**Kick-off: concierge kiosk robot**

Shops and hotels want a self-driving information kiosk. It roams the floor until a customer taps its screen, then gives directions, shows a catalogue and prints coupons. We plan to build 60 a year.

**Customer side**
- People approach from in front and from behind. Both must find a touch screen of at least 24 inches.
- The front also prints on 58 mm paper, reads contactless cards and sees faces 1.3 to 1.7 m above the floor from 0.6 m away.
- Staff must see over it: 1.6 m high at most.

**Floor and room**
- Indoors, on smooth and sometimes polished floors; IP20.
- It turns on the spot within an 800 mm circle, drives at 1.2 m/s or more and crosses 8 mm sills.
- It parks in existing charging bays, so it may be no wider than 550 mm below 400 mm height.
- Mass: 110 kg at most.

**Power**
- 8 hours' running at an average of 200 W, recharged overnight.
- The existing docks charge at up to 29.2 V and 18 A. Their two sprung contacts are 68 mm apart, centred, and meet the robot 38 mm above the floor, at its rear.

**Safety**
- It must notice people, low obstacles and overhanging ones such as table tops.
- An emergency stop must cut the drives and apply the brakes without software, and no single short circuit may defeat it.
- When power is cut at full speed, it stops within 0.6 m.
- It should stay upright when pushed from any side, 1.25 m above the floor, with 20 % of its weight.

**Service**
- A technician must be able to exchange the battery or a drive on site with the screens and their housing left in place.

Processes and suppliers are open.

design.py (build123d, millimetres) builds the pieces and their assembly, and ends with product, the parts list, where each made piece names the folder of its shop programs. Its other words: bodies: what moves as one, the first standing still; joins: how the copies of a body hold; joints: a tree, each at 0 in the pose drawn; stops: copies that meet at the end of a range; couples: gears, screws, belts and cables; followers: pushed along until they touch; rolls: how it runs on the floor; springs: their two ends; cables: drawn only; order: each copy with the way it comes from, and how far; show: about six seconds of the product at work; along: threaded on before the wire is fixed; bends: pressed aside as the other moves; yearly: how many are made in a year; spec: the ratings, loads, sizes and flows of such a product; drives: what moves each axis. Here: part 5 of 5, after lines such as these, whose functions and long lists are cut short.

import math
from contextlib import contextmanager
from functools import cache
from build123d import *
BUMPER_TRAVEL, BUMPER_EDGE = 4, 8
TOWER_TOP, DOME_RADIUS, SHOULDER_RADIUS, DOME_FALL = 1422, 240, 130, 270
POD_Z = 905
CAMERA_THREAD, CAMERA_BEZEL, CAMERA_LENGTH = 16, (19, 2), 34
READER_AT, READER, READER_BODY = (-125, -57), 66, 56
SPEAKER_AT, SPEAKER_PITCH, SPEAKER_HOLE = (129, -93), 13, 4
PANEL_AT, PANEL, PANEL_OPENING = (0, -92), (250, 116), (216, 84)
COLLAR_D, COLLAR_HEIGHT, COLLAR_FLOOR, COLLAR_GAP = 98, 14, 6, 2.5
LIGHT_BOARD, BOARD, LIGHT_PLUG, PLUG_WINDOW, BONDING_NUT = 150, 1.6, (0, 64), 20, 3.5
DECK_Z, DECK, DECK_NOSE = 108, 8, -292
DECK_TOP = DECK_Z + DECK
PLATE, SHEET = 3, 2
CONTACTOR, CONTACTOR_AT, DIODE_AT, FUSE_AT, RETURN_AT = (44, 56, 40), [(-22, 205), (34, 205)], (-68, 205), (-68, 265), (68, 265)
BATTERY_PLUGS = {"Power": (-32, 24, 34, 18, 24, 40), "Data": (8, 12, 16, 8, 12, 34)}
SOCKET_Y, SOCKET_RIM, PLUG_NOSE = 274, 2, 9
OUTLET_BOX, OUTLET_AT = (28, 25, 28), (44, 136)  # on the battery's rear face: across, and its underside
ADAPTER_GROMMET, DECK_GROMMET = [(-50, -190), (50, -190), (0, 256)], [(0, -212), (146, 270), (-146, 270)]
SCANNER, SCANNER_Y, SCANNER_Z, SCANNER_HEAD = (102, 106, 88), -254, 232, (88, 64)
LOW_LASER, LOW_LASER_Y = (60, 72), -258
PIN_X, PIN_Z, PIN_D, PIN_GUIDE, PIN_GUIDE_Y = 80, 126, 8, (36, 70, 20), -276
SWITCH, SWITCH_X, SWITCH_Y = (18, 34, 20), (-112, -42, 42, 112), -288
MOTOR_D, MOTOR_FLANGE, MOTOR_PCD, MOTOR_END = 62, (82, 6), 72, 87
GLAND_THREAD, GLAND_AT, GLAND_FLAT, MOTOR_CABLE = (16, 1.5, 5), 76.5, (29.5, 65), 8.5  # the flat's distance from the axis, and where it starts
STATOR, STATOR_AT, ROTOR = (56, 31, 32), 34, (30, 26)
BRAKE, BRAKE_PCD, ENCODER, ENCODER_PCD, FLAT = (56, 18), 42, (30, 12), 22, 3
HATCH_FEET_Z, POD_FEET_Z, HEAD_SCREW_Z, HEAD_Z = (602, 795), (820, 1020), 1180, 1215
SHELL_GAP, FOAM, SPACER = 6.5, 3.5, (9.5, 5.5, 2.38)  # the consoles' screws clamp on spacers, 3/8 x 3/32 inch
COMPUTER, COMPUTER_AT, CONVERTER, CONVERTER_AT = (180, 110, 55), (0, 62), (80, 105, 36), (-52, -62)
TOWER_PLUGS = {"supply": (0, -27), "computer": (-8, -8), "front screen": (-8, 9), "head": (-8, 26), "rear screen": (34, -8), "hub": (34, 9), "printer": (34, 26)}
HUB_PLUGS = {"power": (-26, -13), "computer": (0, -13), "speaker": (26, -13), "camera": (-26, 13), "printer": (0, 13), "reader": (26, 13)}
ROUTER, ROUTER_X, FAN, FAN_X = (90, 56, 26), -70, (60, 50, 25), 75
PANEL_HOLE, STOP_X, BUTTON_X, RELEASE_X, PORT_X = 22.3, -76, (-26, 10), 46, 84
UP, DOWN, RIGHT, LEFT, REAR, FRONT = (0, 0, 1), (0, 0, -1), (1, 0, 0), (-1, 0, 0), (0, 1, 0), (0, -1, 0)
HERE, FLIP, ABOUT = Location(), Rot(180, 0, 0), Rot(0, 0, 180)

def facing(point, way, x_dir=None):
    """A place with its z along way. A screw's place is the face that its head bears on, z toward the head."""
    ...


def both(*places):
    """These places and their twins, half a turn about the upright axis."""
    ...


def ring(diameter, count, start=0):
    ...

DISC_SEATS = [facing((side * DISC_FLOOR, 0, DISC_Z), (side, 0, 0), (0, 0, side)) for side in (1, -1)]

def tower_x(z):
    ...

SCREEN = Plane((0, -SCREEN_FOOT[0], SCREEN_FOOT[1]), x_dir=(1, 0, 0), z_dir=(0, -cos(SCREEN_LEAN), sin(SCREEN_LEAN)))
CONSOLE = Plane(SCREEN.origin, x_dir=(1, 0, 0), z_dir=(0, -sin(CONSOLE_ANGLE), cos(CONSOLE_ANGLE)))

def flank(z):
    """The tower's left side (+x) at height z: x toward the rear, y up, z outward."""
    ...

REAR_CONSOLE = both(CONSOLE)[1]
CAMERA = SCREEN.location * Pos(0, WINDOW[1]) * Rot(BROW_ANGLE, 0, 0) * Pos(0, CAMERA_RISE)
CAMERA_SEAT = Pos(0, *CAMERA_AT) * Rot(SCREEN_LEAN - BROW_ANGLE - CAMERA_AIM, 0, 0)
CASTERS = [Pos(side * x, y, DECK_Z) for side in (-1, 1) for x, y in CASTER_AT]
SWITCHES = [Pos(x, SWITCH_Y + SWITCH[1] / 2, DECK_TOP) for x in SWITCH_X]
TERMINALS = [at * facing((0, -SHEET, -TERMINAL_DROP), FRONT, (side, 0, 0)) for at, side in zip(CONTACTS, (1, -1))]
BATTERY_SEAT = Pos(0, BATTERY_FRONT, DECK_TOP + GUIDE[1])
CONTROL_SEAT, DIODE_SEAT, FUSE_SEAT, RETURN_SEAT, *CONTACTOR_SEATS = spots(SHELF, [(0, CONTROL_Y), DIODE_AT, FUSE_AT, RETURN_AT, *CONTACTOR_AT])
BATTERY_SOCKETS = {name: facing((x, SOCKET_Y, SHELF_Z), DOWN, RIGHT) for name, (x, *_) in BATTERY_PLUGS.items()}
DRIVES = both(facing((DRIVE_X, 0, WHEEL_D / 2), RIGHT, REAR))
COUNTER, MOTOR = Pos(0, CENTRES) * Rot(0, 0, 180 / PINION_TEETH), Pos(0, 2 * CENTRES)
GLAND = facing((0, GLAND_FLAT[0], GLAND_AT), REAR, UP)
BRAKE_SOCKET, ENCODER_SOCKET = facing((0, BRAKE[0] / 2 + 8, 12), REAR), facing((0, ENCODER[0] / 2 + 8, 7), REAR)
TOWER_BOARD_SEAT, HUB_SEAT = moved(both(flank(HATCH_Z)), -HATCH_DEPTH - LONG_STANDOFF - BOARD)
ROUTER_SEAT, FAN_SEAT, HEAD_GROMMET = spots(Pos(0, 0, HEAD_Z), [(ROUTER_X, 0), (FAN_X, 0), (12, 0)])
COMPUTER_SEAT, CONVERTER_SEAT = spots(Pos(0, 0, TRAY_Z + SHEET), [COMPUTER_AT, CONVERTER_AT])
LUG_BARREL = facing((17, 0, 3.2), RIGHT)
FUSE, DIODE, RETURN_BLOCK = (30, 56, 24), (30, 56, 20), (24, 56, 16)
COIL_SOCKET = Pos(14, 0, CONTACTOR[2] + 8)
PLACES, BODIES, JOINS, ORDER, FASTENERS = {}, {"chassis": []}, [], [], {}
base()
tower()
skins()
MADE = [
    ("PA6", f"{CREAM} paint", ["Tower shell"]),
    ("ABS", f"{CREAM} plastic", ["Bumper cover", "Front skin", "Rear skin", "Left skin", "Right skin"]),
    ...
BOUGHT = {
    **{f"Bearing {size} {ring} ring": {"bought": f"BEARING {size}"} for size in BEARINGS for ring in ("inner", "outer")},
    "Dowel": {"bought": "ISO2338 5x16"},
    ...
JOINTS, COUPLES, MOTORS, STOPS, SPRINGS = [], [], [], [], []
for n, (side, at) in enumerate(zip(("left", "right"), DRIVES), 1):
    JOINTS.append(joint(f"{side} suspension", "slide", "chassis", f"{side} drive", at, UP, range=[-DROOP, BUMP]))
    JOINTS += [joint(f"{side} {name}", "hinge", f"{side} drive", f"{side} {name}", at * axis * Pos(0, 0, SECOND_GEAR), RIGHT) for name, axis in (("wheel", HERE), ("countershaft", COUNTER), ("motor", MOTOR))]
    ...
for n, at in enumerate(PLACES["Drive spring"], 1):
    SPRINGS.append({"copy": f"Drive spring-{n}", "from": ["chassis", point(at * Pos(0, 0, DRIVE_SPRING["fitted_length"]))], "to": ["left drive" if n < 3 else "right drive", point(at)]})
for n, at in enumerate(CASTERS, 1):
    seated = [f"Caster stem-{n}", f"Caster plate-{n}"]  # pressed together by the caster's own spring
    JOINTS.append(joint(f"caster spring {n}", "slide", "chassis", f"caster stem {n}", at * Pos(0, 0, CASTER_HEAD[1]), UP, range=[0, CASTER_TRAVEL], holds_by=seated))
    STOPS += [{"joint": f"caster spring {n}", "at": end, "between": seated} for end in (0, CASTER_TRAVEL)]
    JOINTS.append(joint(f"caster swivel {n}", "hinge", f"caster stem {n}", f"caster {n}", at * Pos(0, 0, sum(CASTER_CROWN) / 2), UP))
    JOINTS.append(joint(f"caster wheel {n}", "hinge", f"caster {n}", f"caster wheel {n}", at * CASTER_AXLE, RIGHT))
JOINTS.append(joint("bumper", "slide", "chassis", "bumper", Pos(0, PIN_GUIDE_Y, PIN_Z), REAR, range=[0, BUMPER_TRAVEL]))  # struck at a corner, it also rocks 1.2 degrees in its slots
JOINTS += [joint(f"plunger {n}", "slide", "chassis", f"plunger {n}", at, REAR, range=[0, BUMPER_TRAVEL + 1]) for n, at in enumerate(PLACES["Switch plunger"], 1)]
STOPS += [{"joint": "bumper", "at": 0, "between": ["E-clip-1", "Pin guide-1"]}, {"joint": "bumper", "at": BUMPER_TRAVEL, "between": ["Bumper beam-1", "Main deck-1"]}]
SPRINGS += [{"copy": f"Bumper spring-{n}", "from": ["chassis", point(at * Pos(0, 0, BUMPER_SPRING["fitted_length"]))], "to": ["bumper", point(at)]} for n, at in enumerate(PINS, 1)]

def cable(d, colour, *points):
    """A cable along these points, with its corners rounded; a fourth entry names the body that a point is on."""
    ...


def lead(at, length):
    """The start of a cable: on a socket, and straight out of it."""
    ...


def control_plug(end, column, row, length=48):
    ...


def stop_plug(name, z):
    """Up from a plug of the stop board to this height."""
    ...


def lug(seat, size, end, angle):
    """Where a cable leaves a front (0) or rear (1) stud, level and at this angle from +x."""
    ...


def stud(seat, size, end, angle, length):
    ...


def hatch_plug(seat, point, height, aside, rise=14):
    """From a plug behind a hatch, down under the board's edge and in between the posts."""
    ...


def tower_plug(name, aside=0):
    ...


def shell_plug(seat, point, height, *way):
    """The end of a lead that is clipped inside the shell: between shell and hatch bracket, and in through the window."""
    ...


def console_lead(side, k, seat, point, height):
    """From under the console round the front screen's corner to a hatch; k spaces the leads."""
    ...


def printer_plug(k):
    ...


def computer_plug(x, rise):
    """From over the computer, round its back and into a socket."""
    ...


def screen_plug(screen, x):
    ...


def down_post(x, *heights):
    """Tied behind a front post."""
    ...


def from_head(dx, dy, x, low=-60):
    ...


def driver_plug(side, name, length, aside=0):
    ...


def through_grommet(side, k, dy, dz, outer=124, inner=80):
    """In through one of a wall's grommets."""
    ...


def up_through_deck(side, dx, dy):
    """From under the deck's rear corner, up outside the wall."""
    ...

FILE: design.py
def side_cables(side, unit):
    """What reaches one drive, its light disc, its sonars and its side laser."""
    motor, outer = DRIVES[side < 0] * MOTOR, 5 if side > 0 else 0
    on_drive = lambda points: [(*p, unit) for p in points]
    gland = motor * GLAND * Pos(0, 0, -GLAND_THREAD[2])
    brake, encoder = motor * Pos(0, 0, MOTOR_END) * BRAKE_SOCKET, motor * Pos(0, 0, MOTOR_END + BRAKE[1]) * ENCODER_SOCKET
    low, high = (at * FLIP * Pos(0, 0, 30) for at in PLACES["Sonar"] if at.position.X * side > 0)
    minus = stud(RETURN_SEAT, RETURN_BLOCK, 0, -70, 20)[::-1] if side > 0 else [(-50, 238, 354), (20, 242, 354), *stud(RETURN_SEAT, RETURN_BLOCK, 0, 180, 22)[::-1]]
    plus = stud(CONTACTOR_SEATS[1], CONTACTOR, 1, -10, 16)[::-1] if side > 0 else [(-46, 232, 346), (-10, 240, 346), *stud(CONTACTOR_SEATS[1], CONTACTOR, 1, 140, 16)[::-1]]
    return [
        cable(4.5, "red", *driver_plug(side, "power", 50, -2.5), *through_grommet(side, 1, 5, -4), *plus),
        cable(4.5, "black", *driver_plug(side, "power", 60, 2.5), *through_grommet(side, 1, 5, 3, 128, 84), *minus),
        cable(4, "violet", *driver_plug(side, "bus", 40), *through_grommet(side, 1, -4, -4), *control_plug(1, outer, 1)),
        cable(MOTOR_CABLE, "orange", *driver_plug(side, "motor", 56), (side * 192, 110, 326), *on_drive(lead(gland, 62)[::-1])),
        cable(3, "orange", *on_drive([gland.position, *((motor * Pos(0, STATOR[0] / 2 - 7, z)).position for z in (GLAND_AT - 3.5, STATOR_AT + STATOR[2] + 2))])),
        cable(4, "grey", *driver_plug(side, "encoder", 36), (side * 222, 130, 300), *on_drive(lead(encoder, 42)[::-1])),
        cable(4, "black", *on_drive(lead(brake, 40)), (side * 190, -135, 324), through_grommet(side, 0, -3, -2, 140)[0], *stop_plug(f"{unit.split()[0]} brake", 340)[::-1]),
        cable(3, "black", *lead(DISC_SEATS[side < 0] * Pos(*LIGHT_PLUG, -6) * FLIP, 36), (side * 180, -100, 250), (side * 215, -110, 290), (side * 200, -128, 334), *through_grommet(side, 0, 4, 3, 140, 84), *control_plug(-1, outer, 1, 24)),
        cable(3, "grey", *lead(low, 22), (side * 110, 290, 90), *up_through_deck(side, 3, 5), *through_grommet(side, 2, 3, 5, 130), (side * 80, 170, 356), *control_plug(1, outer, 0)),
        cable(3, "grey", *lead(high, 26), (side * 140, 250, 290), *through_grommet(side, 1, -4, 4, 132), *control_plug(1, outer - side, 1)),
        cable(4, "green", *lead(both(flank(POD_Z))[side < 0] * Pos(0, 0, COLLAR_FLOOR - 12) * FLIP, 90), *down_post(122 + 3 * side, 150, -60), (122 + 3 * side, -90, 470), (55, -190 + 4 * side, 440), (55, -190 + 4 * side, 356 + 4 * side), *control_plug(-1, outer - side, 1)),
    ]


def dock_lead(side, colour, *end):
    """From a contact's lug up through the deck, outside the battery's way, and in over the shelf."""
    return cable(5, colour, *lead(TERMINALS[side < 0] * LUG_BARREL, 36), (side * 112, 262, 90), *up_through_deck(side, -2, -3), *through_grommet(side, 2, -2, -2, 134, 82), *end)


def battery_lead(name, dx, dy, low):
    """Down from the battery's outlet to this height, and up into a plug: the loop lets the plug be drawn."""
    start = BATTERY_SEAT.position + Vector(OUTLET_AT[0] + dx, 0, OUTLET_AT[1])
    end = (BATTERY_SOCKETS[name] * Pos(0, 0, SOCKET_RIM + BATTERY_PLUGS[name][-1])).position
    return [(x, SOCKET_Y + dy, z) for x, z in ((start.X, start.Z), (start.X, low), (end.X, low), (end.X, end.Z))]


def socket_terminal(name, way, z):
    """Where a lead leaves a battery socket above the shelf."""
    x, thread, *_ = BATTERY_PLUGS[name]
    return Vector(x, SOCKET_Y, z) + Vector(way) * (thread / 2 - 1)


def panel_cable(x, depth, k):
    """From a button on the rear console, round a service loop and down through the adapter plate; k spaces the leads."""
    y, (dx, dy) = ADAPTER_GROMMET[2][1], ring(13, 6)[k]
    loop = [(130 + 4 * k, 190, 470), (130 + 4 * k, y + dy, 430 + 4 * k)]
    return [*lead(REAR_CONSOLE * Pos(PANEL_AT) * Pos(x, 0, SHEET - depth) * FLIP, 22), *loop, (dx, y + dy, 430 + 4 * k), (dx, y + dy, 362)]


def from_front(x, *plug):
    """Up between the bulkhead and the shelf, over the stop board and into a lower socket."""
    out, socket = control_plug(*plug)
    return [(x, -178, 346), (out.X + 11, -100, 346), (out.X + 6, -80, 330), out, socket]


def switch_lead(x):
    side, low = math.copysign(1, x), DECK_TOP + 10
    over = [(x, -244, low), (side * 100, -236, 144), (side * 50, -220, 144)] if abs(x) > PIN_X else [(x, -226, low)]
    return cable(3, "yellow", (x, SWITCH_Y + SWITCH[1], low), *over, (x / 18, -210, 141), (x / 18, -178, 141), *from_front(x / 12, -1, 4 if side > 0 else 1, 0))


# Battery rail, 25.6 V, 43 A peak: the battery's plus goes through its plug and socket to the slow 30 A main fuse. From there one
#   lead goes through both contactors in series to the servo drivers (7 A rated and 17 A peak each), and one to the stop board (9 A).
#   Their returns meet on the return block, which goes to the socket's minus. The on and off buttons switch the battery through its
#   data lead.
# Each driver reaches its motor by a screened cable of 3 x 1.5 and 5 x 0.14 mm2 (phases and Hall sensors), and its encoder by
#   another. Its cable from the control unit carries CAN and the 24 V for its logic, and nothing for the brake.
# Stop board: fused outputs to the control unit (5 A), the tower (7.5 A) and the stop circuit (2 A). A converter module holds the stop
#   circuit at 24 V, for relays, contactors and brakes, from the battery's 22 to 30 V. Each channel of the stop button holds a
#   force-guided relay, one on plus and one on minus, so that a short between them shuts the module down. Each contactor has
#   an output of its own, through both relays and one of the control unit's two safety contacts, which the safety laser and the
#   bumper open: contactor 1 is switched on plus, contactor 2 on minus. The brakes hang between the two outputs, and need both.
#   So a stop cuts the drivers and takes the current off the brakes, whatever any firmware or any one short does.
#   The relays come back only with the on button, and only if both of them and both contactors' mirror contacts have gone back.
# Brake release, a key switch: its break contacts lie in both channels and drop the relays. Its make contacts feed the brakes from
#   behind the stop button and through both mirror contacts: only with the drivers dead, and never while the stop button is in.
# The control unit feeds and reads the four lasers, the sonars, the bumper switches, the light boards and the on and off buttons.
# Tower rail, 12 V, 11 A from the converter: the tower board, behind the left hatch, fuses the computer, both screens, the printer,
#   the USB hub, and router with fan.
# USB, 5 V: both touch panels on the computer; camera, card reader, speaker and the printer's data on the hub behind the right hatch.
# Dock, 18 A: plus goes through the charge diode and the main fuse to the battery, so the contacts are dead off the dock; minus goes
#   to the return block.
# A cable with several cores is drawn as one, and ties and most plugs and lugs are left out
CABLES = [
    *(cable(7, colour, *battery_lead("Power", 6, dy, 208)) for colour, dy in (("red", -4), ("black", 4))),
    cable(4, "violet", *battery_lead("Data", -7, 0, 232)),
    cable(7, "red", socket_terminal("Power", LEFT, 327), lug(FUSE_SEAT, FUSE, 1, -14).position),
    cable(7, "black", socket_terminal("Power", RIGHT, 319), lug(RETURN_SEAT, RETURN_BLOCK, 1, 184).position),
    cable(4, "violet", socket_terminal("Data", FRONT, 309), (6, 246, 309), (6, 176, 326), *control_plug(1, 3, 0)),
    cable(6, "red", lug(FUSE_SEAT, FUSE, 0, -15).position, (-38, 242, 343), lug(CONTACTOR_SEATS[0], CONTACTOR, 1, 125).position),
    cable(6, "red", lug(CONTACTOR_SEATS[0], CONTACTOR, 0, 0).position, lug(CONTACTOR_SEATS[1], CONTACTOR, 0, 180).position),
    cable(5, "red", *stud(FUSE_SEAT, FUSE, 0, 215, 16), (-89, 220, 326), (-89, -50, 326), (-80, -72, 340), *stop_plug("supply", 340)[::-1]),
    cable(5, "black", *stud(RETURN_SEAT, RETURN_BLOCK, 0, -30, 16), (89, 220, 322), (89, -30, 322), (70, -60, 352), (-40, -64, 352), *stop_plug("supply", 352)[::-1]),
    dock_lead(-1, "red", (-84, 232, 340), (-84, 208, 330), lug(DIODE_SEAT, DIODE, 0, 125).position),
    cable(5, "red", lug(DIODE_SEAT, DIODE, 1, 90).position, lug(FUSE_SEAT, FUSE, 0, -90).position),
    dock_lead(1, "black", lug(RETURN_SEAT, RETURN_BLOCK, 1, -50).position),
    *(cable(4, "black", *stop_plug(f"contactor {k}", 362), (seat.position.X + 14, 100, 364), *lead(seat * COIL_SOCKET, 17)[::-1]) for k, seat in enumerate(CONTACTOR_SEATS, 1)),
    cable(4, "red", *stop_plug("control", 336), (-62, -90, 336), *control_plug(-1, 0, 0)),
    cable(5, "yellow", *stop_plug("enable", 342), (8, -92, 342), *control_plug(-1, 3, 0, 40)),
    cable(5, "green", *lead(Pos(0, SCANNER_Y + 35, SCANNER_Z + SCANNER[2] + 8), 26), (-11, -120, 354), *control_plug(-1, 2, 1)),
    cable(4, "green", (0, LOW_LASER_Y + LOW_LASER[0] / 2 + 4, DECK_Z - 22), (0, -210, DECK_Z - 22), (0, -210, 150), (0, -178, 150), *from_front(0, -1, 2, 0)),
    *(switch_lead(x) for x in SWITCH_X),
    *side_cables(1, "left drive"),
    *side_cables(-1, "right drive"),
    cable(5, "red", *stop_plug("tower", 354), (-50, -190, 354), (-50, -190, 432), *lead(CONVERTER_SEAT * facing((-20, -CONVERTER[1] / 2 - 8, 20), FRONT), 30)[::-1]),
    cable(5, "red", *lead(CONVERTER_SEAT * facing((20, -CONVERTER[1] / 2 - 8, 20), FRONT), 28), (30, -150, 440), (70, -50, 480), *hatch_plug(TOWER_BOARD_SEAT, TOWER_PLUGS["supply"], 8, 26, 16)[::-1]),
    cable(4, "yellow", *panel_cable(STOP_X, 38, 0), (58, 150, 360), *stop_plug("stop", 360)[::-1]),
    cable(3, "yellow", *panel_cable(BUTTON_X[0], 30, 1), (64, 150, 364), (56, -80, 364), *stop_plug("on", 364)[::-1]),
    cable(5, "yellow", *panel_cable(RELEASE_X, 38, 5), (64, 150, 356), *stop_plug("release", 356)[::-1]),
    *(cable(3, "grey", *panel_cable(x, 30, k), (4 * k - 6, 190, 358), *control_plug(1, k, 1)) for k, x in ((2, BUTTON_X[0]), (3, BUTTON_X[1]))),
    cable(4, "blue", *panel_cable(PORT_X, 30, 4), (-30, 178, 356), *control_plug(1, 2, 0)),
    cable(4, "blue", *control_plug(-1, 3, 1)[::-1], (22, -110, 356), (45, -190, 356), (45, -190, 450), (45, -110, 478), *computer_plug(40, 478)),
    cable(4, "red", *tower_plug("computer"), (90, 20, 520), *computer_plug(72, 478)),
    *(cable(4, "red", *screen_plug(screen, x), (90, y, 580), *tower_plug(name, aside)[::-1]) for screen, x, y, name, aside in zip(both(SCREEN), (30, -30), (-40, 50), ("front screen", "rear screen"), (-7, 0))),
    cable(5, "black", *screen_plug(SCREEN, -30), (-39, 30, 540), *computer_plug(-24, 478)),
    cable(5, "black", *screen_plug(both(SCREEN)[1], 30), *computer_plug(-8, 478)[1:]),
    cable(4, "red", *tower_plug("hub", 7), *hatch_plug(HUB_SEAT, HUB_PLUGS["power"], 4, 0, 18)[::-1]),
    cable(4, "black", *hatch_plug(HUB_SEAT, HUB_PLUGS["computer"], 4, 0, 18), (-90, 20, 520), *computer_plug(-72, 478)),
    cable(4, "red", *printer_plug(0), (130, -200, 480), *console_lead(1, 0, TOWER_BOARD_SEAT, TOWER_PLUGS["printer"], 8)),
    cable(3, "black", *lead(CONSOLE.location * Pos(*READER_AT, -SHELL_GAP - 8) * FLIP, 20), *console_lead(-1, 0, HUB_SEAT, HUB_PLUGS["reader"], 4)),
    cable(3, "black", *printer_plug(1), (-130, -200, 480), *console_lead(-1, 1, HUB_SEAT, HUB_PLUGS["printer"], 4)),
    cable(3, "black", *lead(CONSOLE.location * Pos(*SPEAKER_AT, -SHELL_GAP - SHEET - 34) * FLIP, 16), (60, -222, 515), (-90, -222, 515), *console_lead(-1, 2, HUB_SEAT, HUB_PLUGS["speaker"], 4)),
    cable(3, "black", *lead(CAMERA * CAMERA_SEAT * Pos(0, 0, -CAMERA_LENGTH) * FLIP, 24), (-110, -55, 1365), (-185, -55, 1300), *((13 - tower_x(z), -55, z) for z in (1220, 770)), *shell_plug(HUB_SEAT, HUB_PLUGS["camera"], 4, (-10, 45))),
    cable(4, "blue", ROUTER_SEAT.position + (ROUTER[0] / 2 + 8, 10, 13), *from_head(-1, 6, 110), *computer_plug(56, 482)),
    cable(3, "red", ROUTER_SEAT.position + (ROUTER[0] / 2 + 8, -10, 13), *from_head(-6, 0, 115, 20), *tower_plug("head", -14)[::-1]),
    *(cable(1.6, colour, (FAN_X - FAN[0] / 2, y, HEAD_Z + 13), *from_head(6, y, 106 + y, 20), *tower_plug("head", y - 18)[::-1]) for y, colour in ((1, "red"), (-1, "black"))),
]

product = {
    "name": "Concierge kiosk robot",
    "yearly": 60,
    "pieces": {name: {"folder": name.lower().replace(" ", "_"), "material": material, "finish": finish} for material, finish, names in MADE for name in names} | BOUGHT | FASTENERS,
    "bodies": BODIES,
    "joins": JOINS,
    "joints": JOINTS,
    "stops": STOPS,
    "couples": COUPLES,
    "followers": [{"joint": f"plunger {n}", "between": [f"Switch plunger-{n}", "Bumper beam-1"], "toward": -1} for n in range(1, len(SWITCHES) + 1)],
    "drives": MOTORS,
    "rolls": {"along": list(FRONT), "wheels": [["left wheel", "Tyre-1"], ["right wheel", "Tyre-2"], *([f"caster wheel {n}", f"Caster wheel-{n}"] for n in range(1, len(CASTERS) + 1))]},
    "springs": SPRINGS,
    "bends": [[f"Droop buffer-{2 * drive + n}", f"Linear bushing-{4 * drive + n}"] for drive in (0, 1) for n in (1, 2)],
    "cables": CABLES,
    "order": ORDER,
    "show": [
        {"light": True, "seconds": 0.5},
        {"move": {"roll": 700}, "seconds": 2.5},
        {"move": {"bumper": BUMPER_TRAVEL}, "seconds": 0.4},
        {"move": {"bumper": 0, **{f"caster swivel {n}": 180 for n in range(1, len(CASTERS) + 1)}}, "seconds": 0.8},
        {"move": {"roll": 0}, "seconds": 2},
    ],
    "spec": {"size": [599, 701, TOWER_TOP], "grams": 95000, "volts": 25.6, "watts": 200, "run_hours": 8, "ip": 20},
}
